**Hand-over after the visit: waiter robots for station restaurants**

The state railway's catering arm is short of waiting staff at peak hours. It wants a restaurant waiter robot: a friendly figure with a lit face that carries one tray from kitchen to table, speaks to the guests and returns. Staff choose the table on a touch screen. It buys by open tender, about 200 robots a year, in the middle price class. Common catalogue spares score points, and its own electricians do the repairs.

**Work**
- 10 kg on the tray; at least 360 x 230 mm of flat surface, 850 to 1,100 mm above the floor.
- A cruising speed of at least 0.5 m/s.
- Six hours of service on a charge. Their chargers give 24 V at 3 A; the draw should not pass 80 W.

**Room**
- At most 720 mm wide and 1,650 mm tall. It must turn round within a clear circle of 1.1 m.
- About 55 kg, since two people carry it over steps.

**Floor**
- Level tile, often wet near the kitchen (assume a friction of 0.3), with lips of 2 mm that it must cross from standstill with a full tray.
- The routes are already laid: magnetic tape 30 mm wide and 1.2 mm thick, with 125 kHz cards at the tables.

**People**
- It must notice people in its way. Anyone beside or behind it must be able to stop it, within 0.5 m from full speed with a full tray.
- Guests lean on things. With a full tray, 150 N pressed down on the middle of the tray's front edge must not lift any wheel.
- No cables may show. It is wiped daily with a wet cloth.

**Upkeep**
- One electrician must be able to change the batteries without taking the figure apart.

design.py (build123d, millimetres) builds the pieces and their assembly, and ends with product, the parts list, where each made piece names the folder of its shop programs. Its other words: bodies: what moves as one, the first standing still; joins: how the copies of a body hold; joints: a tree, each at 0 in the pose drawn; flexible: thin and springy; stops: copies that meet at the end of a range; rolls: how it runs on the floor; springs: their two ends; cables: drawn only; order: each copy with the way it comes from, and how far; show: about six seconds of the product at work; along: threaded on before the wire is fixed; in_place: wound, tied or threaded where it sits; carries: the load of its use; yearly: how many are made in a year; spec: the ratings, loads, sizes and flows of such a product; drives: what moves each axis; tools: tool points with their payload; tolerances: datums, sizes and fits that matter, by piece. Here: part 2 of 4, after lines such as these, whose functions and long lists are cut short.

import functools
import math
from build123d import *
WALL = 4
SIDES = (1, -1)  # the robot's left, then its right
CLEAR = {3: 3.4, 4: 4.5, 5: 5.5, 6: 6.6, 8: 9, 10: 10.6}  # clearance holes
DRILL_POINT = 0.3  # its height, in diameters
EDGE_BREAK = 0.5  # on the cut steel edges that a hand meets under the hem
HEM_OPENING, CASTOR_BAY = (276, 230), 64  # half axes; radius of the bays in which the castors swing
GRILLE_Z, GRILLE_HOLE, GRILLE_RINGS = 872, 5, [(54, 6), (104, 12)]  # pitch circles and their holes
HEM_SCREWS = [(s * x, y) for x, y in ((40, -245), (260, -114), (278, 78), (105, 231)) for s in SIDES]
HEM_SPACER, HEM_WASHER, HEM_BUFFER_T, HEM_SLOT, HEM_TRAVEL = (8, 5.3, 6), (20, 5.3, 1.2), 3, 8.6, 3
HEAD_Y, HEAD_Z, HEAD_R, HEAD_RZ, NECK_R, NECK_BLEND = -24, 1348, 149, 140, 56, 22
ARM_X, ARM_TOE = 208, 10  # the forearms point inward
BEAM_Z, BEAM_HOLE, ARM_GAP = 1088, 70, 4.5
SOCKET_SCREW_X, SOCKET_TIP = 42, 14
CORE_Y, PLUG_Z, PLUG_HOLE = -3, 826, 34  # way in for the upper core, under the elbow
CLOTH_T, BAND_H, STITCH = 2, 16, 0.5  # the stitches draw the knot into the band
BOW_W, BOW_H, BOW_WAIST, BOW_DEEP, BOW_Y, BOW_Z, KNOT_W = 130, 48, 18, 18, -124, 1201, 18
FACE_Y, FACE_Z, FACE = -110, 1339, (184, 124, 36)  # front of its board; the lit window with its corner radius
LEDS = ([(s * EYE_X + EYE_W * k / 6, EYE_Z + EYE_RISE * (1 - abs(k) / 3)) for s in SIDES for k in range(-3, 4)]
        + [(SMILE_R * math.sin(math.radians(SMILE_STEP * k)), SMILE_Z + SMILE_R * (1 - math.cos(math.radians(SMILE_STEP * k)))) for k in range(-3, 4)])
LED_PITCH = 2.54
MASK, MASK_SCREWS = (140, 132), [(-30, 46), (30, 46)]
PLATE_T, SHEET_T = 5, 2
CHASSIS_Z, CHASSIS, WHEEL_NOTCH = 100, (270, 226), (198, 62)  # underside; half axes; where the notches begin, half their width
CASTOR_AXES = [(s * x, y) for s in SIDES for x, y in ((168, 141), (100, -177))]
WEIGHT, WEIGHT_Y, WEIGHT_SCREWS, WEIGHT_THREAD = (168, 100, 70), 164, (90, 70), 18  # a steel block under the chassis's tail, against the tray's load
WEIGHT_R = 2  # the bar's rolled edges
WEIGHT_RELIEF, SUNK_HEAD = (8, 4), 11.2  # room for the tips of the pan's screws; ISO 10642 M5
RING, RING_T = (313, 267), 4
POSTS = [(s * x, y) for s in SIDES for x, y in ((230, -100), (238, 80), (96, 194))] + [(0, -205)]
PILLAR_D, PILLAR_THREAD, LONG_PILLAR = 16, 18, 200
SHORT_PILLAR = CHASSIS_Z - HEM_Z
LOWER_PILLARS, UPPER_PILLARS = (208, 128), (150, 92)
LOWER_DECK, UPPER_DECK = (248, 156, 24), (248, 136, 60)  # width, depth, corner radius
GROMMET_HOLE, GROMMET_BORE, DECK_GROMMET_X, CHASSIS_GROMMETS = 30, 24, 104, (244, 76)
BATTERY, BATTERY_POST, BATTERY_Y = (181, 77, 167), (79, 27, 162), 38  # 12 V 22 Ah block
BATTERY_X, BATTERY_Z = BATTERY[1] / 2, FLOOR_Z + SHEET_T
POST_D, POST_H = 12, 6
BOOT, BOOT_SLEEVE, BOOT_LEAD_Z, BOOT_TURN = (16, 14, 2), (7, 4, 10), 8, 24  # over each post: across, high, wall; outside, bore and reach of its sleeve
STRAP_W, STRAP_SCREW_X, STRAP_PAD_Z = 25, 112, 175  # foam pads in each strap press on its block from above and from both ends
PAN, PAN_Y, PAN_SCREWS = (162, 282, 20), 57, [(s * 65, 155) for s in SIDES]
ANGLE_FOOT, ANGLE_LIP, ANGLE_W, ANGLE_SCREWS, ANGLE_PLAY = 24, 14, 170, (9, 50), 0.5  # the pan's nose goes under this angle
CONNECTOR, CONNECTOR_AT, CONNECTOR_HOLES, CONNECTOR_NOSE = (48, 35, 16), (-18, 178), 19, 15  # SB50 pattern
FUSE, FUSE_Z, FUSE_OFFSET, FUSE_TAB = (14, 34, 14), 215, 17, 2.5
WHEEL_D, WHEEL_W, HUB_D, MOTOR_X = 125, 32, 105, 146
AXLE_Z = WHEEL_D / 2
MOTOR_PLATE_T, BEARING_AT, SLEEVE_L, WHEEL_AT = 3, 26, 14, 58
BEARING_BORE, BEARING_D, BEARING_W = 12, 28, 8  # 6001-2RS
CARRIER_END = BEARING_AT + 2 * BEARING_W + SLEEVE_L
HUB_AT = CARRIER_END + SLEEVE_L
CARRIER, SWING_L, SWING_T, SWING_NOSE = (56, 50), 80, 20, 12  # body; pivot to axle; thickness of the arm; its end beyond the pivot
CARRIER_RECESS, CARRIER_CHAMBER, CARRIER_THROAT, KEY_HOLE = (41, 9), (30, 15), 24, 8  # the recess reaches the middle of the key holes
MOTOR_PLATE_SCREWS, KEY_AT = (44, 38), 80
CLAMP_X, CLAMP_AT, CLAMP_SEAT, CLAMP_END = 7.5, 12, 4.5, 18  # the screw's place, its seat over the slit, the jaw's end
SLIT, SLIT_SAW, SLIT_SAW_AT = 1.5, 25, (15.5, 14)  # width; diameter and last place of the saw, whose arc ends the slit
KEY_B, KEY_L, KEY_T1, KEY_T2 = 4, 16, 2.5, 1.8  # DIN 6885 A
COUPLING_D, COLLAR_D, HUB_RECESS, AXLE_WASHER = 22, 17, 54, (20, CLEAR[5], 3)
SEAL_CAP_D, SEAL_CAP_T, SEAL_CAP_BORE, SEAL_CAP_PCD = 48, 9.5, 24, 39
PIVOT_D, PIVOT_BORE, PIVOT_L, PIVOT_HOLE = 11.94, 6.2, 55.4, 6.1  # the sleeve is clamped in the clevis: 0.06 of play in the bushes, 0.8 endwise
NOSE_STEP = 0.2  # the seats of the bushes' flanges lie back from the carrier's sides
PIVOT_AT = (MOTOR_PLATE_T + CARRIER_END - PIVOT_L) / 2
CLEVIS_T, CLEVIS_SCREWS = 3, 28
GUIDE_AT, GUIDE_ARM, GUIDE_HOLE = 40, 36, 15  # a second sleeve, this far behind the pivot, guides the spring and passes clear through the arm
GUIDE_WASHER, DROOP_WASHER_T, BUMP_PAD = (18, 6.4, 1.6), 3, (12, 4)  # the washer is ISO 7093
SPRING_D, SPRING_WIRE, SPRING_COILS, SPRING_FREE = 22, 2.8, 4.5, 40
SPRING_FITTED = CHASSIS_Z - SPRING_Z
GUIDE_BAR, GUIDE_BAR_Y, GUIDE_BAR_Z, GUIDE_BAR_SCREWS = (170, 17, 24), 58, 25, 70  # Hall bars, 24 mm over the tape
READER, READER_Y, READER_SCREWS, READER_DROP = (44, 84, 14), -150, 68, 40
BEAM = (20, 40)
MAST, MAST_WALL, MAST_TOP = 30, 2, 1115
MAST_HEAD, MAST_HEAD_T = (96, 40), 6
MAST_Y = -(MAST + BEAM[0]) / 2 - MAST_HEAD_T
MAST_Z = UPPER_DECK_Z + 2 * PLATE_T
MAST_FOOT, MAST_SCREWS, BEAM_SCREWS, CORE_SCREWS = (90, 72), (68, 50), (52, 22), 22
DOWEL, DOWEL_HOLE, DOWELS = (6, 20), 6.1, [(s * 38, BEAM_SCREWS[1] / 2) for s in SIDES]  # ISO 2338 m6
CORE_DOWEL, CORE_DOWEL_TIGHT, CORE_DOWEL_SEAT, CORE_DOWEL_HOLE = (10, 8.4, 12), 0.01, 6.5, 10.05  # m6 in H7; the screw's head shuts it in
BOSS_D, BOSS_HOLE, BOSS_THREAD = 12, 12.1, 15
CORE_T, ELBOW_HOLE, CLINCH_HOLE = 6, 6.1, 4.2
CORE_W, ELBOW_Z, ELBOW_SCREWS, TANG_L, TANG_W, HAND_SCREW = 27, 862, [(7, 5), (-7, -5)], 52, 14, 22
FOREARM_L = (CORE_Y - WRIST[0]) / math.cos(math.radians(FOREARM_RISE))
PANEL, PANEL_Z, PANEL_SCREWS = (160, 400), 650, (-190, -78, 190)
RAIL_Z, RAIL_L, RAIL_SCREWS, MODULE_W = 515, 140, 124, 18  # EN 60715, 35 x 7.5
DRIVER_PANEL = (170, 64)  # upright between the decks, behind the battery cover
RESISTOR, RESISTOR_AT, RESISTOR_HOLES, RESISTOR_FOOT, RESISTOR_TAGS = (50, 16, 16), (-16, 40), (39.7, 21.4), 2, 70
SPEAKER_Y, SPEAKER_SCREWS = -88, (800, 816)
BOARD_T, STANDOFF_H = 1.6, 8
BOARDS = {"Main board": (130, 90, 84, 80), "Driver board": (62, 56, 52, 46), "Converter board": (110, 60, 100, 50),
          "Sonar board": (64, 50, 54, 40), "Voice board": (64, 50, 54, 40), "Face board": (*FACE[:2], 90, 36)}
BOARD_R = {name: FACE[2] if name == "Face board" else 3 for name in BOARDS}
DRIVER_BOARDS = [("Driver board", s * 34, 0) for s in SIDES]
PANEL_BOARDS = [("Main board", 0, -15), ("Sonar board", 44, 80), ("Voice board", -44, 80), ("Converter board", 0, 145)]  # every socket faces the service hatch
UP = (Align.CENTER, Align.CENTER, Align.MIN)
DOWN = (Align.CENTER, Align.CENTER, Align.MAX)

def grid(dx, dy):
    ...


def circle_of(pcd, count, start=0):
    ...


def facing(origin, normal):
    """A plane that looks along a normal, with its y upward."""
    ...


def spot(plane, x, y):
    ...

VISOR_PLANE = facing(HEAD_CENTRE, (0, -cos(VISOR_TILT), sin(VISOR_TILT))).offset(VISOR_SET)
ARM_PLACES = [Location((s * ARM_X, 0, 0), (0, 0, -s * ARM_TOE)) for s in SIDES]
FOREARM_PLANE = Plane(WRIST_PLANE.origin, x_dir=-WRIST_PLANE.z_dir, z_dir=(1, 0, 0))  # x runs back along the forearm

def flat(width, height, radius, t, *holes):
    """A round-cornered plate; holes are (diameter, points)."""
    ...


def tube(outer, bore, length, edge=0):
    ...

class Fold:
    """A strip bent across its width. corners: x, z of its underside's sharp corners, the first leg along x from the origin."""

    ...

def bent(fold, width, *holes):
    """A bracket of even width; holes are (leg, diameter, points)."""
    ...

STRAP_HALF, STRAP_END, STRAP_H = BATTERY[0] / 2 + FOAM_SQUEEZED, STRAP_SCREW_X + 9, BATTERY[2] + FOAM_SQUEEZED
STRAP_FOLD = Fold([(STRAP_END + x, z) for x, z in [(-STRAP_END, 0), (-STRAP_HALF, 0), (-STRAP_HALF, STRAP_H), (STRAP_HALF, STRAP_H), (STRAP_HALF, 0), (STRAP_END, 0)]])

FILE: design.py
ANGLE_FOLD = Fold([(0, 0), (ANGLE_FOOT, 0), (ANGLE_FOOT, PAN[2] + ANGLE_PLAY), (ANGLE_FOOT + ANGLE_LIP, PAN[2] + ANGLE_PLAY)])
PAN_FOLD = Fold([(0, 0), (PAN[2], 0), (PAN[2], PAN[0]), (0, PAN[0])])
PAN_STUDS = {5: [(x, BATTERY_Y + y) for x, y in grid(2 * BATTERY_X, 2 * STRAP_SCREW_X)],
             3: [(CONNECTOR_AT[0], CONNECTOR_AT[1] + s * CONNECTOR_HOLES / 2) for s in SIDES]}
CLEVIS_H, CLEVIS_W = CHASSIS_Z - AXLE_Z + SWING_NOSE, PIVOT_L + 2 * CLEVIS_T
CLEVIS_FOLD = Fold([(0, 0), (CLEVIS_H, 0), (CLEVIS_H, CLEVIS_W), (0, CLEVIS_W)], CLEVIS_T, CLEVIS_T)
SENSOR_FOOT = 26
SENSOR_FOLD = Fold([(0, 0), (SENSOR_FOOT, 0), (SENSOR_FOOT, CHASSIS_Z - GUIDE_BAR_Z + 2)])
SENSOR_SCREWS = [(x, s * (GUIDE_BAR_Y - SENSOR_FOOT + 10)) for s in (-1, 1) for x in (30, -30)]
SPEAKER_FOOT = SPEAKER_SCREWS[0] - 8
SPEAKER_REACH = MAST_Y - MAST / 2 - SPEAKER_Y - SHEET_T
SPEAKER_FOLD = Fold([(0, 0), (36, 0), (36, SPEAKER_REACH), (GRILLE_Z + 38 - SPEAKER_FOOT, SPEAKER_REACH)])
FACE_PLANE = facing((0, FACE_Y + BOARD_T, FACE_Z), (0, -1, 0))  # back of the face board
# The face bracket: a foot on the mask, a level shelf, an upright plate behind the board
FACE_FOOT = Plane(VISOR_PLANE.from_local_coords((0, MASK_SCREWS[0][1] + 8, SHEET_T)), -VISOR_PLANE.y_dir, VISOR_PLANE.z_dir)
FACE_SHELF = FACE_FOOT.from_local_coords((26, 0, 0)).Z
FACE_FOLD = Fold([(0, 0), (26, 0), *(((p := FACE_FOOT.to_local_coords(Vector(0, FACE_Y + BOARD_T + STANDOFF_H + SHEET_T, z))).X, p.Z) for z in (FACE_SHELF, FACE_Z - 28))])
FACE_STANDOFFS = [(FACE_SHELF - FACE_Z + z, x) for x, z in grid(*BOARDS["Face board"][2:])]


def make_battery_strap():
    """A stud in one leg carries the fuse holder."""
    return bent(STRAP_FOLD, STRAP_W, (0, CLEAR[5], [(STRAP_END + s * STRAP_SCREW_X, 0) for s in SIDES]), (1, 5, [(FUSE_Z - BATTERY_Z, 0)]))


def make_battery_angle():
    return bent(ANGLE_FOLD, ANGLE_W, (0, CLEAR[5], [(ANGLE_SCREWS[0], s * ANGLE_SCREWS[1]) for s in SIDES]))


def on_pan(points):
    return [(x + PAN[0] / 2, y - PAN_Y) for x, y in points]


def make_battery_pan():
    return bent(PAN_FOLD, PAN[1], *((1, d, on_pan(points)) for d, points in [*PAN_STUDS.items(), (CLEAR[5], PAN_SCREWS)]))


def make_clevis():
    return bent(CLEVIS_FOLD, 2 * SWING_NOSE, (0, PIVOT_HOLE, [(SWING_NOSE, 0)]), (2, PIVOT_HOLE, [(CLEVIS_H - SWING_NOSE, 0)]),
                (1, CLEAR[6], [((CLEVIS_W + s * CLEVIS_SCREWS) / 2, 0) for s in SIDES]))


def make_sensor_bracket():
    blank = bent(SENSOR_FOLD, GUIDE_BAR_SCREWS + 20, (0, CLEAR[4], [(10, x) for x, _ in SENSOR_SCREWS[:2]]))
    with BuildPart() as bracket:
        add(blank)
        with BuildSketch(SENSOR_FOLD.on[1]):  # slots set the bar's height over the tape
            with Locations([(CHASSIS_Z - GUIDE_BAR_Z - GUIDE_BAR[1] / 2 - 2, s * GUIDE_BAR_SCREWS / 2) for s in SIDES]):
                SlotCenterToCenter(10, CLEAR[4])
        extrude(amount=SHEET_T, mode=Mode.SUBTRACT)
    return bracket.part


def speaker_screws():
    return [(GRILLE_Z - SPEAKER_FOOT - SPEAKER_FOLD.on[2].origin.X + x, y) for x, y in [*grid(SPEAKER_PITCH, SPEAKER_PITCH), (0, 0)]]


def make_speaker_bracket():
    *screws, middle = speaker_screws()
    return bent(SPEAKER_FOLD, SPEAKER_W + 8, (0, CLEAR[6], [(z - SPEAKER_FOOT, 0) for z in SPEAKER_SCREWS]), (2, SPEAKER_CUT, [middle]), (2, CLINCH_HOLE, screws))


def make_face_bracket():
    return bent(FACE_FOLD, BOARDS["Face board"][2] + 14, (0, CLEAR[4], [(8, x) for x, _ in MASK_SCREWS]), (2, CLINCH_HOLE, FACE_STANDOFFS))


BOW_FOLD = Fold([(x - 1, z) for x, z in [(1, 0), (BOW_W / 2, 0), (BOW_W / 2, BOW_DEEP), (0, 8), (-BOW_W / 2, BOW_DEEP), (-BOW_W / 2, 0), (-1, 0)]], CLOTH_T, 3)
BAND_R = NECK_R + 0.05
KNOT_H, KNOT_DEEP = BOW_WAIST + 2 * CLOTH_T, HEAD_Y - BAND_R - CLOTH_T - BOW_Y - 1
KNOT_FOLD = Fold([(x - 0.5, z) for x, z in [(0.5, 0), (KNOT_H / 2, 0), (KNOT_H / 2, KNOT_DEEP), (-KNOT_H / 2, KNOT_DEEP), (-KNOT_H / 2, 0), (-0.5, 0)]], CLOTH_T, 4)
BAND_TURN = 358


def make_bow():
    side = BOW_FOLD.side()
    quarter = [(KNOT_W / 2 + 1, BOW_WAIST / 2), (BOW_W / 4, BOW_H * 0.42), (BOW_W / 2 - 9, BOW_H / 2), (BOW_W, BOW_H / 2)]
    with BuildPart() as bow:
        extrude(side, amount=BOW_H, both=True)
        with BuildSketch(Plane((-1, 0, 0))):
            Polygon(*[(sx * x, sy * y) for sx, sy in ((1, 1), (-1, 1), (-1, -1), (1, -1)) for x, y in quarter[::-sx * sy]], align=None)
        extrude(amount=2 * BOW_DEEP, both=True, mode=Mode.INTERSECT)
    return bow.part


def make_bow_knot():
    return bent(KNOT_FOLD, KNOT_W)


def make_neck_band():
    with BuildPart() as band:
        with BuildSketch(Plane.YZ):
            Rectangle(BAND_H, CLOTH_T, align=(Align.CENTER, Align.MIN))
        revolve(axis=Axis((0, 0, BAND_R + CLOTH_T), (0, -1, 0)), revolution_arc=BAND_TURN)
    return band.part


# ---------------------------------------------------------------- chassis, decks, mast and arm cores
ANGLE_Y = PAN_Y - PAN[1] / 2 - ANGLE_PLAY - ANGLE_FOOT
BATTERY_SCREWS = [(s * ANGLE_SCREWS[1], ANGLE_Y + ANGLE_SCREWS[0]) for s in SIDES] + PAN_SCREWS
GUIDES = [(s * (MOTOR_X + GUIDE_AT), GUIDE_ARM - SWING_L) for s in SIDES]
CLEVIS_POINTS = [(s * (MOTOR_X + PIVOT_AT + (PIVOT_L + t * CLEVIS_SCREWS) / 2), -SWING_L) for s in SIDES for t in SIDES]
RESISTOR_LUGS = [(s * RESISTOR_HOLES[0] / 2, s * RESISTOR_HOLES[1] / 2) for s in SIDES]
RESISTOR_SCREWS = [(RESISTOR_AT[0] + x, RESISTOR_AT[1] + y) for x, y in RESISTOR_LUGS]
DRIVER_PANEL_SCREWS = [(s * UPPER_PILLARS[0] / 2, 0) for s in SIDES]
READER_POSTS = [(0, READER_Y + s * READER_SCREWS / 2) for s in SIDES]
DECK_GROMMETS = [(s * DECK_GROMMET_X, 0) for s in SIDES]
MAST_BOLTS = [(x, MAST_Y + y) for x, y in grid(*MAST_SCREWS)]
WEIGHT_POINTS = [(x, WEIGHT_Y + y) for x, y in grid(*WEIGHT_SCREWS)]
RAIL_HOLES = [(s * RAIL_SCREWS / 2, RAIL_Z - PANEL_Z) for s in SIDES]


def board_screws(boards):
    return [(x + dx, y + dy) for name, x, y in boards for dx, dy in grid(*BOARDS[name][2:])]


CHASSIS_THREADS = {6: CLEVIS_POINTS, 5: BATTERY_SCREWS, 4: SENSOR_SCREWS + READER_POSTS}
UPPER_DECK_THREADS = {3: RESISTOR_SCREWS}
DRIVER_PANEL_THREADS = {3: board_screws(DRIVER_BOARDS)}
PANEL_THREADS = {4: RAIL_HOLES, 3: board_screws(PANEL_BOARDS)}


def make_chassis():
    with BuildPart() as chassis:
        with BuildSketch():
            Ellipse(*CHASSIS)
            with Locations([(s * (WHEEL_NOTCH[0] + 60), 0) for s in SIDES]):
                RectangleRounded(120, 2 * WHEEL_NOTCH[1], 5, mode=Mode.SUBTRACT)
            for d, points in [*CHASSIS_THREADS.items(), (CLEAR[6], GUIDES), (CLEAR[8], POSTS + grid(*LOWER_PILLARS)), (CLEAR[10], CASTOR_AXES),
                              (GROMMET_HOLE, grid(*CHASSIS_GROMMETS))]:
                with Locations(points):
                    Circle(d / 2, mode=Mode.SUBTRACT)
        extrude(amount=PLATE_T)
        with Locations([(x, y, PLATE_T) for x, y in WEIGHT_POINTS]):  # the battery pan slides over these screws
            CounterSinkHole(CLEAR[5] / 2, SUNK_HEAD / 2, counter_sink_angle=90)
    return chassis.part


def make_counterweight():
    with BuildPart() as weight:
        with BuildSketch(Plane.YZ):
            RectangleRounded(*WEIGHT[1:], WEIGHT_R, align=(Align.CENTER, Align.MAX))
        extrude(amount=WEIGHT[0] / 2, both=True)
        chamfer(weight.faces().filter_by(Axis.X).edges(), EDGE_BREAK)
        with Locations(grid(*WEIGHT_SCREWS)):
            Hole(2.5, WEIGHT_THREAD)
        with Locations([(x, y - WEIGHT_Y) for x, y in PAN_SCREWS]):
            Hole(WEIGHT_RELIEF[0] / 2, WEIGHT_RELIEF[1])
            with Locations((0, 0, -WEIGHT_RELIEF[1])):
                Cone(0, WEIGHT_RELIEF[0] / 2, DRILL_POINT * WEIGHT_RELIEF[0], align=DOWN, mode=Mode.SUBTRACT)
    return weight.part


def radial(x, y):
    """A place whose x points away from the middle."""
    return Location((x, y, 0), (0, 0, math.degrees(math.atan2(y, x))))


@functools.cache
def skirt_ring_blank():
    with BuildPart() as ring:
        with BuildSketch():
            Ellipse(RING[0] + 40, RING[1] + 40)
            Ellipse(*HEM_OPENING, mode=Mode.SUBTRACT)
            with Locations([radial(*p) * Pos(30, 0) for p in POSTS]):  # a tongue reaches in to each post
                SlotCenterToCenter(60, 32)
            Ellipse(*RING, mode=Mode.INTERSECT)
            for d, points in ((CLEAR[8], POSTS), (2 * CASTOR_BAY, CASTOR_AXES)):
                with Locations(points):
                    Circle(d / 2, mode=Mode.SUBTRACT)
            with Locations([radial(*p) for p in HEM_SCREWS]):
                SlotCenterToCenter(2 * HEM_TRAVEL, HEM_SLOT, mode=Mode.SUBTRACT)
        extrude(amount=RING_T)
    return ring.part


def rims(face):
    """The outline and the opening of a ring's face."""
    return face.outer_wire(), face.inner_wires().sort_by(SortBy.LENGTH)[-1]


def make_skirt_ring():
    blank = skirt_ring_blank()
    with BuildPart() as ring:
        add(blank)
        chamfer([edge for face in ring.faces().filter_by(Axis.Z) for rim in rims(face) for edge in rim.edges()], EDGE_BREAK)
    return ring.part


def pillar(length):
    """Tapped M8 at both ends."""
    with BuildPart() as part:
        Cylinder(PILLAR_D / 2, length, align=UP)
        chamfer(part.edges().filter_by(GeomType.CIRCLE), 0.5)
        with Locations((0, 0, PILLAR_THREAD), (0, 0, length)):
            Cylinder(4, PILLAR_THREAD, align=DOWN, mode=Mode.SUBTRACT)
    return part.part


def make_long_pillar():
    return pillar(LONG_PILLAR)


def make_short_pillar():
    """The M5 cross hole takes a bar while the ends are tightened; two of them carry the drivers' panel."""
    blank = pillar(SHORT_PILLAR)
    with BuildPart() as part:
        add(blank)
        with Locations(facing((0, 0, SHORT_PILLAR / 2), (0, 1, 0))):
            Cylinder(2.5, 2 * PILLAR_D, mode=Mode.SUBTRACT)
    return part.part


def make_lower_deck():
    return flat(*LOWER_DECK, PLATE_T, (CLEAR[8], grid(*LOWER_PILLARS) + grid(*UPPER_PILLARS)), (GROMMET_HOLE, DECK_GROMMETS))


def make_upper_deck():
    return flat(*UPPER_DECK, PLATE_T, *UPPER_DECK_THREADS.items(), (CLEAR[8], MAST_BOLTS + grid(*UPPER_PILLARS)), (GROMMET_HOLE, DECK_GROMMETS))


def make_driver_panel():
    return flat(*DRIVER_PANEL, 5, PLATE_T, *DRIVER_PANEL_THREADS.items(), (CLEAR[5], DRIVER_PANEL_SCREWS))


def make_mast_foot():
    return flat(*MAST_FOOT, 8, PLATE_T, (CLEAR[8], grid(*MAST_SCREWS)), (12, [(0, 0)]))


def make_mast_head():
    """Welded across the mast's back. It is drilled afterwards, in a jig that stands on the mast's foot."""
    return flat(*MAST_HEAD, 4, MAST_HEAD_T, (6, grid(*BEAM_SCREWS)), (DOWEL_HOLE, DOWELS))


MAST_BOSSES = [(1, PANEL_Z + z) for z in PANEL_SCREWS] + [(-1, z) for z in SPEAKER_SCREWS]  # thread to the back or front, height


def make_mast():
    with BuildPart() as mast:
        with BuildSketch(Plane.XY.offset(MAST_Z)):
            RectangleRounded(MAST, MAST, 2 * MAST_WALL)
            RectangleRounded(MAST - 2 * MAST_WALL, MAST - 2 * MAST_WALL, MAST_WALL, mode=Mode.SUBTRACT)
        extrude(amount=MAST_TOP - MAST_Z)
        with Locations([facing((0, 0, z), (0, 1, 0)) for _, z in MAST_BOSSES]):
            Cylinder(BOSS_HOLE / 2, 2 * MAST, mode=Mode.SUBTRACT)
    return mast.part


def make_mast_boss():
    """Tapped M6; welded into both walls of the mast and dressed flush."""
    with BuildPart() as boss:
        Cylinder(BOSS_D / 2, MAST, align=DOWN)
        chamfer(boss.edges().filter_by(GeomType.CIRCLE), 0.5)
        Cylinder(3, BOSS_THREAD, align=DOWN, mode=Mode.SUBTRACT)
    return boss.part


def make_panel():
    return flat(*PANEL, 10, PLATE_T, *PANEL_THREADS.items(), (CLEAR[6], [(0, z) for z in PANEL_SCREWS]))


BEAM_ENDS = [Plane(at * facing((-s * 1.5 * CORE_T, CORE_Y, BEAM_Z), (s, 0, 0)).location) for at, s in zip(ARM_PLACES, SIDES)]
BEAM_FRONT = facing((0, -BEAM[0] / 2, BEAM_Z), (0, -1, 0))
CORE_POINTS = [(0, s * CORE_SCREWS / 2) for s in SIDES]
BEAM_THREAD = 28


def make_shoulder_beam():
    with BuildPart() as beam:
        with Locations((0, 0, BEAM_Z)):
            Box(2 * ARM_X, *BEAM)
        for end in BEAM_ENDS:  # mitred to the arms' toe-in
            split(bisect_by=end, keep=Keep.BOTTOM)
            with Locations([spot(end, *p) for p in CORE_POINTS]):
                CounterBoreHole(4, CORE_DOWEL[0] / 2, CORE_DOWEL_SEAT, BEAM_THREAD)
                with Locations((0, 0, -CORE_DOWEL_SEAT)):
                    Cone(0, CORE_DOWEL[0] / 2, DRILL_POINT * CORE_DOWEL[0], align=DOWN, mode=Mode.SUBTRACT)
        for d, points in ((CLEAR[6], grid(*BEAM_SCREWS)), (DOWEL[0], DOWELS)):
            with Locations([spot(BEAM_FRONT, *p) for p in points]):
                Hole(d / 2)
        with Locations([facing((s * SOCKET_SCREW_X, 0, BEAM_Z), (0, 1, 0)) for s in SIDES]):  # M5, for the arms' sockets
            Cylinder(2.5, 2 * BEAM[0], mode=Mode.SUBTRACT)
    return beam.part


UPPER_CORE_L = BEAM_Z + BEAM[1] / 2 + 2 - ELBOW_Z + 15
UPPER_CORE_Z = ELBOW_Z - 15 + UPPER_CORE_L / 2
UPPER_CORE_THREADS = [(y, ELBOW_Z + z - UPPER_CORE_Z) for y, z in ELBOW_SCREWS]
UPPER_CORE_HOLES = [(y, BEAM_Z + z - UPPER_CORE_Z) for y, z in CORE_POINTS]
FOREARM_HOLES = [tuple(FOREARM_PLANE.to_local_coords(Vector(0, CORE_Y + y, ELBOW_Z + z)))[:2] for y, z in ELBOW_SCREWS]


def make_upper_core():
    return flat(CORE_W, UPPER_CORE_L, 5, CORE_T, (6, UPPER_CORE_THREADS), (CORE_DOWEL_HOLE, UPPER_CORE_HOLES))


def make_forearm_core():
    with BuildPart() as core:
        with BuildSketch() as outline:
            half = [(FOREARM_L + 15, CORE_W / 2), (0, CORE_W / 2), (-TANG_L, TANG_W / 2)]
            Polygon(*[(x, s * y) for s in SIDES for x, y in half[::s]], align=None)
            fillet(outline.vertices(), 4)
            with Locations(FOREARM_HOLES):
                Circle(ELBOW_HOLE / 2, mode=Mode.SUBTRACT)
            with Locations((-HAND_SCREW, 0)):
                Circle(2.5, mode=Mode.SUBTRACT)
        extrude(amount=CORE_T)
    return core.part


# ---------------------------------------------------------------- drive unit, along z from the motor's face
AXLE_START, COLLAR_AT, AXLE_END = MOTOR_PLATE_T + 1, BEARING_AT - 1, WHEEL_AT + WHEEL_W - 0.5
AXLE_SEAT, AXLE_NOSE, AXLE_SOCKET, AXLE_THREAD = 12.006, 11.98, 20, 14  # k6 in the bearings, a slip fit in the hub
AXLE_SEAT_LIMITS = [-0.005, 0.006]  # 12 k6, ISO 286
SLEEVE_TOLERANCE = 0.02  # sleeve and spacer are of one length within the bearings' end play, so that the end screw doesn't load the balls
CARRIER_THREAD = 10


def make_carrier():
    """Alike above and below, so that it serves both sides."""
    with BuildPart() as carrier:
        with BuildSketch(Plane.XY.offset(MOTOR_PLATE_T)):
            Rectangle(*CARRIER)
            Rectangle(SWING_L + SWING_NOSE, SWING_T, align=(Align.MAX, Align.CENTER))
        extrude(amount=CARRIER_END - MOTOR_PLATE_T)
        with Locations((0, 0, CARRIER_END)):  # both bearings lie in one bore
            Hole(BEARING_D / 2, CARRIER_END - BEARING_AT)
            Cone(BEARING_D / 2, BEARING_D / 2 + 0.5, 0.5, align=DOWN, mode=Mode.SUBTRACT)
            Hole(CARRIER_THROAT / 2)
            with Locations(circle_of(SEAL_CAP_PCD, 4, 45)):
                Hole(1.5, CARRIER_THREAD)
        with Locations((0, 0, MOTOR_PLATE_T)):  # room for the motor's screws, and for the clamp's
            for d, depth in (CARRIER_RECESS, CARRIER_CHAMBER):
                Cylinder(d / 2, depth, align=UP, mode=Mode.SUBTRACT)
            with Locations(grid(*MOTOR_PLATE_SCREWS)):
                Cylinder(2, CARRIER_THREAD, align=UP, mode=Mode.SUBTRACT)
        with Locations([(-SWING_L, 0, z) for z in (MOTOR_PLATE_T, CARRIER_END)]):
            Box(2 * SWING_NOSE, SWING_T, 2 * NOSE_STEP, mode=Mode.SUBTRACT)
        with Locations((-SWING_L, 0, CARRIER_END)):
            Hole(BUSH_OD / 2)
        with Locations(Plane((GUIDE_ARM - SWING_L, 0, GUIDE_AT), z_dir=(0, 1, 0))):
            Cylinder(GUIDE_HOLE / 2, CARRIER[1], mode=Mode.SUBTRACT)
        with Locations([Plane((s * CLAMP_X, 0, CLAMP_AT), z_dir=(0, s, 0)) for s in SIDES]):  # the key reaches the clamp's screw here; the lower hole drains
            Cylinder(KEY_HOLE / 2, CARRIER[1], align=UP, mode=Mode.SUBTRACT)
    return carrier.part

def make_motor_plate():
    return flat(*CARRIER, 3, MOTOR_PLATE_T, (MOTOR_BOSS + 0.2, [(0, 0)]), (CLEAR[4], circle_of(MOTOR_PCD, MOTOR_N, 45) + grid(*MOTOR_PLATE_SCREWS)))


def make_axle():
    """Its bearing seat is ground on a mandrel in the socket, so that the two run true within 0.01."""
    with BuildPart() as axle:
        with BuildSketch(Plane.XZ):
            Polygon((0, AXLE_START), *((d / 2, z) for d, z in axle_profile()), (0, AXLE_END), align=None)
        revolve(axis=Axis.Z)
        with Locations((0, 0, AXLE_START)):  # socket for the motor's shaft
            Cylinder(MOTOR_SHAFT / 2, AXLE_SOCKET, align=UP, mode=Mode.SUBTRACT)
        with Locations((0, 0, AXLE_END)):
            Hole(2.5, AXLE_THREAD)
        with BuildSketch(Plane.XZ):  # one slit along the hub and one across it free the jaw
            with Locations((SLIT_SAW_AT[0], 0)):
                SlotCenterToCenter(2 * SLIT_SAW_AT[1], SLIT_SAW, rotation=90)
        extrude(amount=SLIT / 2, both=True, mode=Mode.SUBTRACT)
        with Locations((0, 0, CLAMP_END)):
            Box(2 * COUPLING_D, COUPLING_D, SLIT, align=(Align.CENTER, Align.MIN, Align.MIN), mode=Mode.SUBTRACT)
        with Locations(CLAMP_PLANE):
            Cylinder(KEY_HOLE / 2, COUPLING_D, align=UP, mode=Mode.SUBTRACT)
            Hole(CLEAR[4] / 2, CLAMP_SEAT)
            Hole(2)
        with BuildSketch(KEY_PLANE):
            SlotOverall(KEY_L, KEY_B)
        extrude(amount=KEY_B, mode=Mode.SUBTRACT)
    return axle.part


CLAMP_PLANE = Plane((CLAMP_X, CLAMP_SEAT, CLAMP_AT), z_dir=(0, 1, 0))
KEY_PLANE = Plane((0, BEARING_BORE / 2 - KEY_T1, KEY_AT), (0, 0, 1), (0, 1, 0))


def axle_profile():
    """Diameters along the axle."""
    return [(COUPLING_D - 1, AXLE_START), (COUPLING_D, AXLE_START + 0.5), (COUPLING_D, COLLAR_AT), (COLLAR_D, COLLAR_AT),
            (COLLAR_D, BEARING_AT), (AXLE_SEAT - 0.6, BEARING_AT), (AXLE_SEAT - 0.6, BEARING_AT + 2),
            (AXLE_SEAT, BEARING_AT + 2), (AXLE_SEAT, CARRIER_END), (AXLE_NOSE, CARRIER_END + 1), (AXLE_NOSE, AXLE_END - 0.5), (AXLE_NOSE - 1, AXLE_END)]


def make_sleeve():
    return tube(COLLAR_D, BEARING_BORE + 0.05, SLEEVE_L, 0.5)


def make_bearing_spacer():
    return tube(BEARING_D - 0.1, SEAL_CAP_BORE, SLEEVE_L, 0.3)


def make_seal_cap():
    with BuildPart() as cap:
        Cylinder(SEAL_CAP_D / 2, SEAL_CAP_T, align=UP)
        with Locations((0, 0, SEAL_CAP_T)):
            CounterBoreHole(SEAL_CAP_BORE / 2, SEAL_OD / 2, SEAL_W)
        chamfer(cap.edges().group_by(Axis.Z)[-1], 0.5)
        with Locations(circle_of(SEAL_CAP_PCD, 4, 45)):
            Hole(CLEAR[3] / 2)
    return cap.part


def make_hub():
    """Its recess reaches over the seal cap and keeps hair off the axle."""
    with BuildPart() as hub:
        Cylinder(HUB_D / 2, WHEEL_W, align=UP)
        Cylinder(HUB_RECESS / 2, HUB_AT - WHEEL_AT, align=UP, mode=Mode.SUBTRACT)
        chamfer(hub.edges().group_by(Axis.Z)[0] + hub.edges().group_by(Axis.Z)[-1], 0.5)
        Hole(BEARING_BORE / 2)
        with BuildSketch():
            Rectangle(BEARING_BORE / 2 + KEY_T2, KEY_B, align=(Align.MIN, Align.CENTER))
        extrude(amount=WHEEL_W, mode=Mode.SUBTRACT)
    return hub.part


def make_axle_washer():
    return tube(*AXLE_WASHER)


def make_tyre():
    with BuildPart() as tyre:
        Cylinder(WHEEL_D / 2, WHEEL_W, align=UP)
        fillet(tyre.edges().filter_by(GeomType.CIRCLE), 5)
        Hole(HUB_D / 2 + 0.02)
    return tyre.part


def make_spring():
    return tube(SPRING_D, SPRING_D - 2 * SPRING_WIRE, SPRING_FITTED)


def make_droop_washer():
    return tube(GUIDE_WASHER[0], 10.8, DROOP_WASHER_T)  # stretched onto the sleeve


def make_pivot_sleeve():
    return tube(PIVOT_D, PIVOT_BORE, PIVOT_L, 0.3)


# ---------------------------------------------------------------- circuit boards, bare
def board(name, *holes):
    width, height, *pitches = BOARDS[name]
    return flat(width, height, BOARD_R[name], BOARD_T, (3.2, grid(*pitches)), *holes)


def make_main_board():
    return board("Main board")


def make_driver_board():
    return board("Driver board")


def make_converter_board():
    return board("Converter board")


def make_sonar_board():
    return board("Sonar board")


def make_voice_board():
    return board("Voice board")


def make_face_board():
    return board("Face board", (0.9, [(x + s * LED_PITCH / 2, y) for x, y in LEDS for s in SIDES]))


# ---------------------------------------------------------------- bought units, to their data sheets
MOTOR_D = 42  # gearbox diameter
MOTOR_MOTOR = 41.8  # motor diameter
MOTOR_GEAR = 50  # gearbox length, longer with each stage
MOTOR_CAN = 67  # motor length behind it
MOTOR_ENC = 14  # encoder's length behind the motor
MOTOR_OUTLET = (15, 10, 14)  # moulded outlet on the can, which grips both leads
MOTOR_LEADS = [(3, -25), (-3, -25)]  # where the motor's and the encoder's leave it, toward the gearbox
MOTOR_SHAFT = 8  # shaft diameter
MOTOR_FLAT = 7  # shaft thickness at the flat
MOTOR_CUT = 16  # length of the flat
MOTOR_E = 22  # shaft length from the front face
MOTOR_BOSS = 25  # centring boss diameter
MOTOR_BH = 2.5  # centring boss height
MOTOR_PCD = 32  # bolt circle
MOTOR_N = 4  # tapped holes
MOTOR_MS = 4  # thread of the holes
MOTOR_DEEP = 8  # depth of the holes


def make_gearbox():
    with BuildPart() as box:
        with Locations((0, 0, -MOTOR_GEAR / 2)):
            Cylinder(MOTOR_D / 2, MOTOR_GEAR)
        chamfer(box.edges(), 0.4)
        with BuildSketch(Plane.XY.offset(-MOTOR_DEEP - 1), Plane.XY.offset(2 - MOTOR_GEAR)):
            Circle(MOTOR_D / 2)
            Circle(MOTOR_D / 2 - 0.4, mode=Mode.SUBTRACT)
        extrude(amount=0.5, mode=Mode.SUBTRACT)  # joints of front cover, ring gear and motor flange
        with Locations((0, 0, MOTOR_BH / 2)):
            Cylinder(MOTOR_BOSS / 2, MOTOR_BH)
        with PolarLocations(MOTOR_PCD / 2, MOTOR_N, 45):
            Cylinder(MOTOR_MS / 2, 2 * MOTOR_DEEP, mode=Mode.SUBTRACT)
        Cylinder(MOTOR_SHAFT / 2 + 0.1, 2 * MOTOR_DEEP, mode=Mode.SUBTRACT)
    return box.part


def make_motor():
    end = -MOTOR_GEAR - MOTOR_CAN
    with BuildPart() as motor:
        with Locations((0, 0, end + MOTOR_CAN / 2)):
            Cylinder(MOTOR_MOTOR / 2, MOTOR_CAN)
        fillet(motor.edges().group_by(Axis.Z)[0], MOTOR_MOTOR * 0.03)
        with Locations((0, 0, end + MOTOR_CAN * 0.45)):
            Cylinder(MOTOR_MOTOR / 2 + 0.08, MOTOR_CAN * 0.6)  # flux ring rolled round the can
        with Locations((0, 0, end - MOTOR_ENC / 2)):
            Cylinder(MOTOR_MOTOR * 0.45, MOTOR_ENC)  # encoder under its cap
        with Locations((0, MOTOR_LEADS[0][1] + 1, end)):
            Box(*MOTOR_OUTLET, align=UP)
    return motor.part


def make_motor_shaft():
    with BuildPart() as shaft:
        with Locations((0, 0, (MOTOR_E - MOTOR_DEEP) / 2)):
            Cylinder(MOTOR_SHAFT / 2, MOTOR_E + MOTOR_DEEP)
        chamfer(shaft.edges().group_by(Axis.Z)[-1], 0.4)
        with Locations((MOTOR_FLAT, 0, MOTOR_E - MOTOR_CUT / 2)):
            Box(MOTOR_SHAFT, MOTOR_SHAFT, MOTOR_CUT, mode=Mode.SUBTRACT)  # the flat
    return shaft.part


CASTOR_D = 75  # wheel diameter
CASTOR_W = 25  # tread width
CASTOR_H = 100  # total height, floor to the head's top
CASTOR_HEX = 36  # head, across flats
CASTOR_PT = 4  # head thickness
CASTOR_STEM = 10  # thread of the stem
CASTOR_STEM_L = 20  # its length
CASTOR_OFF = 24  # axle behind the swivel axis
CASTOR_HUB = 29  # hub length, between the fork's legs
CASTOR_AXLE = 6  # axle bolt
CASTOR_T = 2  # fork sheet thickness
CASTOR_RACE = 42  # diameter of the swivel bearing
CASTOR_RH = 8  # height of the swivel bearing


def make_castor_head():
    with BuildPart() as head:
        with BuildSketch():
            RegularPolygon(CASTOR_HEX / 2, 6, major_radius=False)
        extrude(amount=-CASTOR_PT)
        Cylinder(CASTOR_STEM / 2, CASTOR_STEM_L, align=UP)
        chamfer(head.edges().group_by(Axis.Z)[-1], 0.9)
        with Locations((0, 0, -CASTOR_PT)):  # upper ball race
            Cone(0.46 * CASTOR_RACE, 0.36 * CASTOR_RACE, 0.45 * CASTOR_RH, align=DOWN)
        floor = CASTOR_PT + CASTOR_RH + CASTOR_T + 0.2
        Cylinder(CASTOR_AXLE / 2 + 1, floor, align=DOWN)  # king pin, riveted under the fork
        with Locations((0, 0, -floor)):
            Cone(0.6 * CASTOR_AXLE, 0.8 * CASTOR_AXLE + 1, 0.3 * CASTOR_AXLE, align=DOWN)
    return head.part


def make_castor_fork():
    top, axle = -CASTOR_PT - CASTOR_RH, CASTOR_D / 2 - CASTOR_H
    with BuildPart() as fork:
        with BuildSketch(Plane.YZ):  # bent sheet: a crown and two legs
            with Locations((0, top - CASTOR_H)):
                RectangleRounded(CASTOR_HUB + 2 * CASTOR_T, 2 * CASTOR_H, 2.5 * CASTOR_T)
                RectangleRounded(CASTOR_HUB, 2 * CASTOR_H - 2 * CASTOR_T, 1.5 * CASTOR_T, mode=Mode.SUBTRACT)
        extrude(amount=2 * CASTOR_D, both=True)
        with BuildSketch(Plane.XZ):  # outline from the side
            with Locations((-CASTOR_OFF, axle)):
                Circle(1.3 * CASTOR_AXLE)
            with Locations((0, top - CASTOR_RH / 2)):
                Rectangle(CASTOR_RACE, CASTOR_RH)
            make_hull()
        extrude(amount=CASTOR_D, both=True, mode=Mode.INTERSECT)
        with Locations((0, 0, top)):  # lower ball race
            Cone(CASTOR_RACE / 2, 0.46 * CASTOR_RACE, 0.5 * CASTOR_RH, align=(Align.CENTER, Align.CENTER, Align.MIN))
        with Locations((0, 0, top)):
            Cylinder(CASTOR_AXLE / 2 + 1.1, 3 * CASTOR_RH, mode=Mode.SUBTRACT)
        with Locations(Location((-CASTOR_OFF, 0, axle), (90, 0, 0))):
            Cylinder(CASTOR_AXLE / 2, CASTOR_HUB + 2 * CASTOR_T + 1.6 * CASTOR_AXLE)
        for side in (-1, 1):  # bolt head and nut
            with BuildSketch(Plane((-CASTOR_OFF, side * (CASTOR_HUB / 2 + CASTOR_T), axle), (1, 0, 0), (0, side, 0))):
                RegularPolygon(0.8 * CASTOR_AXLE, 6, major_radius=False)
            extrude(amount=0.65 * CASTOR_AXLE)
    return fork.part


def make_castor_wheel():
    with BuildPart() as wheel:
        with Locations(Location((-CASTOR_OFF, 0, CASTOR_D / 2 - CASTOR_H), (90, 0, 0))):
            Cylinder(CASTOR_D / 2, CASTOR_W)
        fillet(wheel.edges().filter_by(GeomType.CIRCLE), 0.16 * CASTOR_W)
        for side in (-1, 1):
            with Locations(Location((-CASTOR_OFF, side * CASTOR_W / 2, CASTOR_D / 2 - CASTOR_H), (90, 0, 0))):
                Cylinder(0.38 * CASTOR_D, 0.06 * CASTOR_W, mode=Mode.SUBTRACT)  # the rim lies in from the tread
                Cylinder(0.33 * CASTOR_D, 0.6 * CASTOR_W, mode=Mode.SUBTRACT)
        with Locations(Location((-CASTOR_OFF, 0, CASTOR_D / 2 - CASTOR_H), (90, 0, 0))):
            Cylinder(0.9 * CASTOR_AXLE + 2, CASTOR_HUB - 0.4)
            Cylinder(CASTOR_AXLE / 2 + 0.1, 2 * CASTOR_HUB, mode=Mode.SUBTRACT)
    return wheel.part


FLANGE_D = 10  # thread, major diameter
FLANGE_S = 15  # across flats
FLANGE_M = 10  # height with the flange
FLANGE_DC = 21.8  # flange diameter
FLANGE_EDGE = 1.5  # flange thickness at its edge
FLANGE_TEETH = 24  # teeth under the flange
FLANGE_TOOTH = 0.35  # depth of the teeth at the edge


@functools.cache
def make_castor_nut():
    up = (Align.CENTER, Align.CENTER, Align.MIN)
    with BuildPart() as nut:
        with BuildSketch():
            RegularPolygon(FLANGE_S / 2, 6, major_radius=False)
        extrude(amount=FLANGE_M)
        Cone(0.475 * FLANGE_S + 1.732 * FLANGE_M, 0.475 * FLANGE_S, FLANGE_M, align=up, mode=Mode.INTERSECT)  # takes the top corners off
        Cylinder(FLANGE_DC / 2, FLANGE_EDGE, align=up)
        with Locations((0, 0, FLANGE_EDGE)):
            Cone(FLANGE_DC / 2, FLANGE_S / 2, 0.22 * (FLANGE_DC - FLANGE_S), align=up)  # the flange slopes up to the flats
        Cylinder(FLANGE_D / 2, FLANGE_M, align=up, mode=Mode.SUBTRACT)
        Cone(0.55 * FLANGE_D, 0.5 * FLANGE_D, 0.05 * FLANGE_D, align=up, mode=Mode.SUBTRACT)
    # one gap between teeth: steep on the side that bites when the nut turns loose
    with BuildPart() as gap:
        for r in (0.3 * FLANGE_DC, 0.55 * FLANGE_DC):
            wide = 5.6 * r / FLANGE_TEETH
            with BuildSketch(Plane.YZ.offset(r)):
                Polygon((0, -0.01), (wide, -0.01), (0, 2 * FLANGE_TOOTH * r / FLANGE_DC), align=None)
        loft()
    with BuildPart() as cut:
        add(nut.part)
        with PolarLocations(0, FLANGE_TEETH):
            add(gap.part, mode=Mode.SUBTRACT)
    return cut.part


BUSH_BORE = 12  # shaft diameter
BUSH_OD = 14  # housing bore
BUSH_L = 9  # length in all, flange included
BUSH_FLANGE = 20  # flange diameter
BUSH_T = 1  # flange thickness
BUSH_CH = 0.8  # length of the lead-in outside


def make_bush():
    with BuildPart() as bush:
        with Locations((0, 0, BUSH_T - BUSH_L)):
            Cylinder(BUSH_OD / 2, BUSH_L, align=(Align.CENTER, Align.CENTER, Align.MIN))
        chamfer(bush.edges().filter_by(GeomType.CIRCLE).sort_by(Axis.Z)[0], BUSH_CH, BUSH_CH * math.tan(math.radians(30)), reference=bush.faces().filter_by(GeomType.CYLINDER)[0])
        Cylinder(BUSH_FLANGE / 2, BUSH_T, align=(Align.CENTER, Align.CENTER, Align.MIN))
        Cylinder(BUSH_BORE / 2, 3 * BUSH_L, mode=Mode.SUBTRACT)
        rims = bush.edges().filter_by(GeomType.CIRCLE)
        chamfer(rims.group_by(Axis.Z)[-1].sort_by(SortBy.RADIUS)[0], 0.3 * BUSH_T)
        fillet(rims.group_by(Axis.Z)[-1].sort_by(SortBy.RADIUS)[-1], 0.2 * BUSH_T)
    return bush.part


SEAL_D = 17  # shaft diameter
SEAL_OD = 30  # outer diameter, of the housing's bore
SEAL_W = 7  # width


def make_shaft_seal():
    r, h, w = SEAL_D / 2, (SEAL_OD - SEAL_D) / 2, SEAL_W  # h is the room between shaft and housing
    ring = [(0.93, 0), (1, 0.1), (1, 0.9), (0.93, 1), (0.76, 1), (0.72, 0.95), (0.72, 0.28)]
    # the lip touches the shaft at 0.72 of the width: steep (45 deg) on the oil side, shallow (25 deg) on the air side
    lip = [(0.3, 0.28), (0.25, 0.42), (0.3, 0.56), (0.3, 0.76), (0.36, 0.8), (0.36, 0.88), (0.3, 0.95), (0.23, 0.95), (0, 0.72), (0.205, 0.28), (0.22, 0)]
    with BuildPart() as seal:
        with BuildSketch(Plane.XZ):
            with BuildLine():
                Polyline(*[(r + a * h, b * w) for a, b in ring], *[(r + a * w, b * w) for a, b in lip], close=True)
            make_face()
            with Locations((r + 0.34 * w, 0.66 * w)):
                Circle(0.07 * w)  # the garter spring, in its groove, a little to the air side of the edge
        revolve(axis=Axis.Z)
    return seal.part


SPEAKER_W = 66  # frame's width, both ways
SPEAKER_DEEP = 33  # depth behind the flange
SPEAKER_CUT = 61  # cut-out
SPEAKER_PITCH = 53  # between the screw holes, both ways
SPEAKER_HOLE = 3.6  # screw hole
SPEAKER_TRAY = 19  # basket depth
SPEAKER_MAG = 45  # magnet diameter
SPEAKER_MAG_T = 8  # magnet thickness
SPEAKER_MAG_ID = 22  # magnet's hole
SPEAKER_PLATE = 3  # thickness of each steel plate at the magnet


def make_speaker_frame():
    a, b = SPEAKER_CUT / 2 - 1.5, min(SPEAKER_MAG / 2 + 3, SPEAKER_CUT / 2 - 2)
    with BuildPart() as frame:
        with BuildSketch(Plane.XZ):  # 0.8 mm sheet, pressed to a bowl
            with BuildLine():
                Polyline((0, -SPEAKER_TRAY), (b, -SPEAKER_TRAY), (a + 0.9, 0), (a + 0.9, 0.8), (a, 0.8), (b - 0.9, -SPEAKER_TRAY + 0.8), (0, -SPEAKER_TRAY + 0.8), close=True)
            make_face()
        revolve(axis=Axis.Z)
        with PolarLocations((a + b) / 2, 4):
            with Locations((0, 0, -SPEAKER_TRAY * 0.48)):
                Box(12, SPEAKER_CUT * 0.42, SPEAKER_TRAY * 0.5, mode=Mode.SUBTRACT)  # windows behind the cone
        with BuildSketch():
            with BuildSketch(mode=Mode.PRIVATE) as rounds:
                Circle(SPEAKER_W / 2)
                with GridLocations(SPEAKER_PITCH, SPEAKER_PITCH, 2, 2):
                    Circle(SPEAKER_HOLE)
            make_hull(rounds.sketch.edges())
            Circle(a, mode=Mode.SUBTRACT)
            with GridLocations(SPEAKER_PITCH, SPEAKER_PITCH, 2, 2):
                Circle(SPEAKER_HOLE / 2, mode=Mode.SUBTRACT)
        extrude(amount=0.8)
        with Locations((0, 0, -SPEAKER_TRAY), (0, 0, -SPEAKER_TRAY - SPEAKER_PLATE - SPEAKER_MAG_T)):
            Cylinder(SPEAKER_MAG / 2 - 1, SPEAKER_PLATE, align=(Align.CENTER, Align.CENTER, Align.MAX))
        with Locations((0, 0, -SPEAKER_TRAY)):
            Cylinder(SPEAKER_MAG_ID / 2 - 2, SPEAKER_DEEP - SPEAKER_TRAY, align=(Align.CENTER, Align.CENTER, Align.MAX))  # the pole
    return frame.part


def make_speaker_magnet():
    with BuildPart() as magnet:
        with Locations((0, 0, -SPEAKER_TRAY - SPEAKER_PLATE)):
            Cylinder(SPEAKER_MAG / 2, SPEAKER_MAG_T, align=(Align.CENTER, Align.CENTER, Align.MAX))
            Cylinder(SPEAKER_MAG_ID / 2, SPEAKER_MAG_T, align=(Align.CENTER, Align.CENTER, Align.MAX), mode=Mode.SUBTRACT)
        chamfer(magnet.edges().filter_by(GeomType.CIRCLE), 0.5)
    return magnet.part


def make_speaker_cone():
    a, c, low, roll = SPEAKER_CUT / 2 - 1.5, SPEAKER_MAG_ID / 2 - 1.4, -SPEAKER_TRAY + 2.5, 0.08 * SPEAKER_W
    with BuildPart() as cone:
        with BuildSketch(Plane.XZ):  # edge, half-round roll, cone and dust cap: one curve drawn twice, 0.4 mm apart
            with BuildLine():
                for z in (0.8, 1.2):
                    Line((a + 1.5, z), (a - 0.5, z))
                    ThreePointArc((a - 0.5, z), (a - 0.5 - roll / 2, z + 0.35 * roll), (a - 0.5 - roll, z))
                    Line((a - 0.5 - roll, z), (c, low + z))
                    ThreePointArc((c, low + z), (c / 2, low + z + 0.26 * c), (0, low + z + 0.35 * c))
                Line((a + 1.5, 0.8), (a + 1.5, 1.2))
                Line((0, low + 0.35 * c + 0.8), (0, low + 0.35 * c + 1.2))
            make_face()
        revolve(axis=Axis.Z)
        with BuildSketch(Plane.XY.offset(0.8)):  # the card ring that holds the edge down
            Circle(SPEAKER_W / 2 - 0.5)
            Circle(a + 0.5, mode=Mode.SUBTRACT)
            with GridLocations(SPEAKER_PITCH, SPEAKER_PITCH, 2, 2):
                Circle(SPEAKER_HOLE, mode=Mode.SUBTRACT)
        extrude(amount=1.2)
    return cone.part


def make_speaker_terminals():
    inner = SPEAKER_MAG / 2 - 0.9
    long = min(SPEAKER_CUT / 2 - 0.8, SPEAKER_MAG / 2 + 8) - inner  # so that the tags pass the cut-out
    with BuildPart() as terminals:
        with Locations((0, -inner, -SPEAKER_TRAY)):
            Box(10, 2.8, 1, align=(Align.CENTER, Align.MAX, Align.MAX))  # fibre board under the bowl's floor
        with Locations((-3, -inner, -SPEAKER_TRAY - 1), (3, -inner, -SPEAKER_TRAY - 1)):
            Box(2.4, long, 0.5, align=(Align.CENTER, Align.MAX, Align.MAX))
    return terminals.part


GX_RING = 3  # pins on the circle
GX_PC = 7.6  # pins' circle
GX_PIND = 2  # pin diameter
GX_THREAD = 16  # thread, pitch 1 mm
GX_FRONT = 11.5  # from the panel's back to the front end
GX_FLANGE = 19  # flange diameter
GX_FT = 2.5  # flange thickness
GX_REAR = 16  # diameter behind the flange
GX_BACK = 7.5  # from the panel's back to the insert's end
GX_CUP = 4.5  # length of the solder cups
GX_L = 23.5  # length overall
GX_INSIDE = 13.2  # bore for the plug
GX_NUT = 18  # nut across flats
GX_NUTT = 2  # nut thickness
GX_CAP = 5  # thread in the dust cap


def make_charge_socket_shell():
    with BuildPart() as shell:
        with BuildSketch(Plane.XY.offset(-GX_BACK)):
            Circle(GX_REAR / 2)
        extrude(amount=GX_BACK)
        with BuildSketch(Plane.XY.offset(-GX_FT)):
            Circle(GX_FLANGE / 2)
        extrude(amount=GX_FT)
        with BuildSketch():
            Circle(GX_THREAD / 2)
        extrude(amount=GX_FRONT)
        chamfer(shell.faces().sort_by(Axis.Z)[-1].edges(), 0.4)
        Cylinder(GX_INSIDE / 2, 3 * GX_L, mode=Mode.SUBTRACT)
        with Locations((0, GX_INSIDE / 2, 0)):  # the slot for the plug's key
            Box(2.2, 1.2, GX_FRONT + 1, align=(Align.CENTER, Align.CENTER, Align.MIN), mode=Mode.SUBTRACT)
    return shell.part


def make_charge_socket_insert():
    with BuildPart() as insert:
        with Locations((0, 0, -GX_BACK)):
            Cylinder(GX_INSIDE / 2, GX_BACK + 1, align=(Align.CENTER, Align.CENTER, Align.MIN))
        with PolarLocations(GX_PC / 2, GX_RING, start_angle=90 + 180 / GX_RING):
            Cylinder(GX_PIND / 2, 3 * GX_L, mode=Mode.SUBTRACT)
    return insert.part


def make_charge_socket_pins():
    with BuildPart() as pins:
        with BuildSketch(Plane.XY.offset(-GX_BACK - GX_CUP)):
            with PolarLocations(GX_PC / 2, GX_RING, start_angle=90 + 180 / GX_RING):
                Circle(GX_PIND / 2)
        extrude(amount=GX_L - 2)
        chamfer(pins.faces().group_by(Axis.Z)[-1].edges(), 0.2 * GX_PIND)
        with BuildSketch(Plane.XY.offset(-GX_BACK - GX_CUP)):  # hollow ends for the solder
            with PolarLocations(GX_PC / 2, GX_RING, start_angle=90 + 180 / GX_RING):
                Circle(0.32 * GX_PIND)
        extrude(amount=GX_CUP - 0.5, mode=Mode.SUBTRACT)
    return pins.part


def make_charge_socket_nut():
    with BuildPart() as nut:
        with BuildSketch(Plane.XY.offset(WALL)):
            RegularPolygon(GX_NUT / 2, 6, major_radius=False)
            Circle(GX_THREAD / 2 + 0.04, mode=Mode.SUBTRACT)
        extrude(amount=GX_NUTT)
    return nut.part


def make_charge_socket_cap():
    """Screwed on until the gasket in its floor meets the shell."""
    with BuildPart() as cap:
        with Locations((0, 0, GX_FRONT - GX_CAP)):
            Cylinder(GX_FLANGE / 2, GX_CAP + 3, align=UP)
            chamfer(cap.edges().group_by(Axis.Z)[-1], 0.8)
            Cylinder(GX_THREAD / 2 + 0.04, GX_CAP, align=UP, mode=Mode.SUBTRACT)
    return cap.part


POWER_BARREL = 22  # barrel thread, major diameter
POWER_HEAD = 25  # head diameter
POWER_HEAD_H = 2.2  # head height
POWER_BUTTON = 17  # button diameter
POWER_RAISE = 0.3  # how far the button stands above the head
POWER_TRAVEL = 3  # button travel
POWER_THREAD_L = 16  # threaded length behind the panel's front
POWER_DEPTH = 30  # depth behind the panel's front, without the tabs
POWER_TABS = [[-5.5, 0], [0, 0], [5.5, 0], [0, -5.5], [0, 5.5]]  # tabs' places, x and y
POWER_TAB_L = 7  # tab length
POWER_NUT = 25  # nut across flats
POWER_PANEL = 2  # panel thickness for which the nut is drawn
POWER_RING = [19.4]  # diameter of the light ring, on lit sizes


def make_power_switch_body():
    with BuildPart() as body:
        with Locations((0, 0, POWER_HEAD_H / 2)):
            Cylinder(POWER_HEAD / 2, POWER_HEAD_H)
        chamfer(body.edges().sort_by(Axis.Z)[-1], 0.8)
        with Locations((0, 0, -POWER_THREAD_L / 2)):
            Cylinder(POWER_BARREL / 2, POWER_THREAD_L)
        with Locations((0, 0, -POWER_DEPTH / 2)):
            Cylinder(POWER_BARREL / 2 - 1, POWER_DEPTH)  # plastic switch block
        with Locations(*[(x, y, -POWER_DEPTH - POWER_TAB_L / 2) for x, y in POWER_TABS]):
            Box(0.5, 2.8, POWER_TAB_L)
        with Locations(*[Location((x, y, -POWER_DEPTH - POWER_TAB_L + 2), (0, 90, 0)) for x, y in POWER_TABS]):
            Cylinder(0.6, 1, mode=Mode.SUBTRACT)
        for ring in POWER_RING:  # light ring round the button
            with Locations((0, 0, POWER_HEAD_H)):
                Cylinder(ring / 2, 0.5, mode=Mode.SUBTRACT)
        with Locations((0, 0, POWER_HEAD_H - 2.6 - POWER_TRAVEL)):
            Cylinder(POWER_BUTTON / 2 + 0.1, 9, align=(Align.CENTER, Align.CENTER, Align.MIN), mode=Mode.SUBTRACT)
    return body.part


def make_power_switch_button():
    with BuildPart() as button:
        with Locations((0, 0, POWER_HEAD_H - 2.5)):
            Cylinder(POWER_BUTTON / 2, 2.5 + POWER_RAISE, align=(Align.CENTER, Align.CENTER, Align.MIN))
        fillet(button.edges().sort_by(Axis.Z)[-1], 0.25)
    return button.part


def make_power_switch_nut():
    with BuildPart() as nut:
        with BuildSketch(Plane.XY.offset(-POWER_PANEL)):
            RegularPolygon(POWER_NUT / 2, 6, major_radius=False)
            Circle(POWER_BARREL / 2 + 0.04, mode=Mode.SUBTRACT)
        extrude(amount=-3)
    return nut.part


MUSHROOM_D, MUSHROOM_RISE, MUSHROOM_TRAVEL, MUSHROOM_DEEP, MUSHROOM_TABS = 34, 14, 3, 34, 8


def make_stop_body():
    """IEC 60947-5-1, 16 mm."""
    with BuildPart() as body:
        Cylinder(11, 2, align=UP)
        Cylinder(8, 14, align=DOWN)
        Cylinder(7.2, MUSHROOM_DEEP - 6, align=DOWN)
        with GridLocations(MUSHROOM_TABS, 1, 2, 1):
            Box(0.5, 2.8, MUSHROOM_DEEP, align=DOWN)
        Cylinder(5.1, 2 * (8 + MUSHROOM_TRAVEL), mode=Mode.SUBTRACT)
    return body.part


def make_stop_head():
    rim = 2 + MUSHROOM_TRAVEL
    with BuildPart() as head:
        with BuildSketch(Plane.XZ):
            with BuildLine():
                Polyline((0, MUSHROOM_RISE), (0, -8), (5, -8), (5, rim), (MUSHROOM_D / 2, rim), (MUSHROOM_D / 2, rim + 4))
                RadiusArc((0, MUSHROOM_RISE), (MUSHROOM_D / 2, rim + 4), MUSHROOM_D)
            make_face()
        revolve(axis=Axis.Z)
    return head.part


def hexagon(across, height, bore):
    with BuildPart() as part:
        with BuildSketch():
            RegularPolygon(across / 2, 6, major_radius=False)
            Circle(bore / 2, mode=Mode.SUBTRACT)
        extrude(amount=height)
    return part.part


def make_stop_nut():
    return hexagon(19, 3, 16)


def make_battery():
    with BuildPart() as battery:
        Box(*BATTERY, align=UP)
        fillet(battery.edges().filter_by(Axis.Z) + battery.edges().group_by(Axis.Z)[-1], 2)
        with Locations([(s * BATTERY_POST[0], BATTERY_POST[1], BATTERY_POST[2] - POST_H) for s in SIDES]):
            Box(26, 26, 20, align=UP, mode=Mode.SUBTRACT)
            Cylinder(POST_D / 2, POST_H, align=UP)  # posts
    return battery.part


def make_terminal_boot():
    """Stretched over post and lug; the lead leaves by its sleeve."""
    across, high, wall = BOOT
    sleeve = Plane.YZ.shift_origin((0, 0, BOOT_LEAD_Z))
    with BuildPart() as boot:
        Cylinder(across / 2, high, align=UP)
        fillet(boot.edges().group_by(Axis.Z)[-1], wall)
        with Locations(sleeve):
            Cylinder(BOOT_SLEEVE[0] / 2, BOOT_SLEEVE[2], align=UP)
            Cylinder(BOOT_SLEEVE[1] / 2, BOOT_SLEEVE[2], align=UP, mode=Mode.SUBTRACT)
        Cylinder(POST_D / 2 - 0.2, high - wall, align=UP, mode=Mode.SUBTRACT)
    return boot.part


def connector_half(mode):
    """A housing whose leads enter at -x; at +x it takes the other half's nose, or has one."""
    length, width, height = CONNECTOR
    with BuildPart() as half:
        with Locations((-length / 2, 0)):
            Box(length - CONNECTOR_NOSE * (mode == Mode.ADD), width, height, align=(Align.MIN, Align.CENTER, Align.MIN))
        fillet(half.edges().filter_by(Axis.X), 1.5)
        with Locations(((length - CONNECTOR_NOSE) / 2, 0, height / 2)):
            Box(CONNECTOR_NOSE, width - 4, height - 4, mode=mode)
        with GridLocations(1, CONNECTOR_HOLES, 1, 2):
            Hole(1.8)
    return half.part


def make_battery_socket():
    return connector_half(Mode.SUBTRACT)


def make_battery_plug():
    return connector_half(Mode.ADD)


def make_fuse_holder():
    """In line, for a blade fuse; the origin is the hole in its tab."""
    with BuildPart() as holder:
        with Locations((FUSE_OFFSET, 0)):
            Box(*FUSE, align=UP)
        fillet(holder.edges().filter_by(Axis.Z), 2)
        with BuildSketch():
            with Locations((FUSE_OFFSET / 2, 0)):
                SlotCenterToCenter(FUSE_OFFSET, 12)
        extrude(amount=FUSE_TAB)
        Hole(CLEAR[5] / 2)
    return holder.part


def make_brake_resistor():
    """Wire-wound in an aluminium housing, with a foot at two corners and a tag at each end."""
    length, width, height = RESISTOR
    with BuildPart() as resistor:
        Box(length, width - 1, height, align=UP)
        fillet(resistor.edges().filter_by(Axis.X).group_by(Axis.Z)[-1], 4)
        with Locations(RESISTOR_LUGS):
            Box(length - RESISTOR_HOLES[0], 8, RESISTOR_FOOT, align=UP)
            Hole(1.6)
        with Locations((0, 0, height / 2)):
            Box(RESISTOR_TAGS, 2, 3)
    return resistor.part


def make_guide_sensor():
    """Its back lies on z = 0; sixteen Hall elements look down."""
    with BuildPart() as bar:
        Box(*GUIDE_BAR, align=UP)
        fillet(bar.edges().filter_by(Axis.X), 1.5)
        with GridLocations(GUIDE_BAR_SCREWS, 1, 2, 1):
            Cylinder(2, 8, align=UP, mode=Mode.SUBTRACT)
    return bar.part


def make_card_reader():
    return flat(*READER[:2], 5, READER[2], (CLEAR[4], [(0, s * READER_SCREWS / 2) for s in SIDES]))
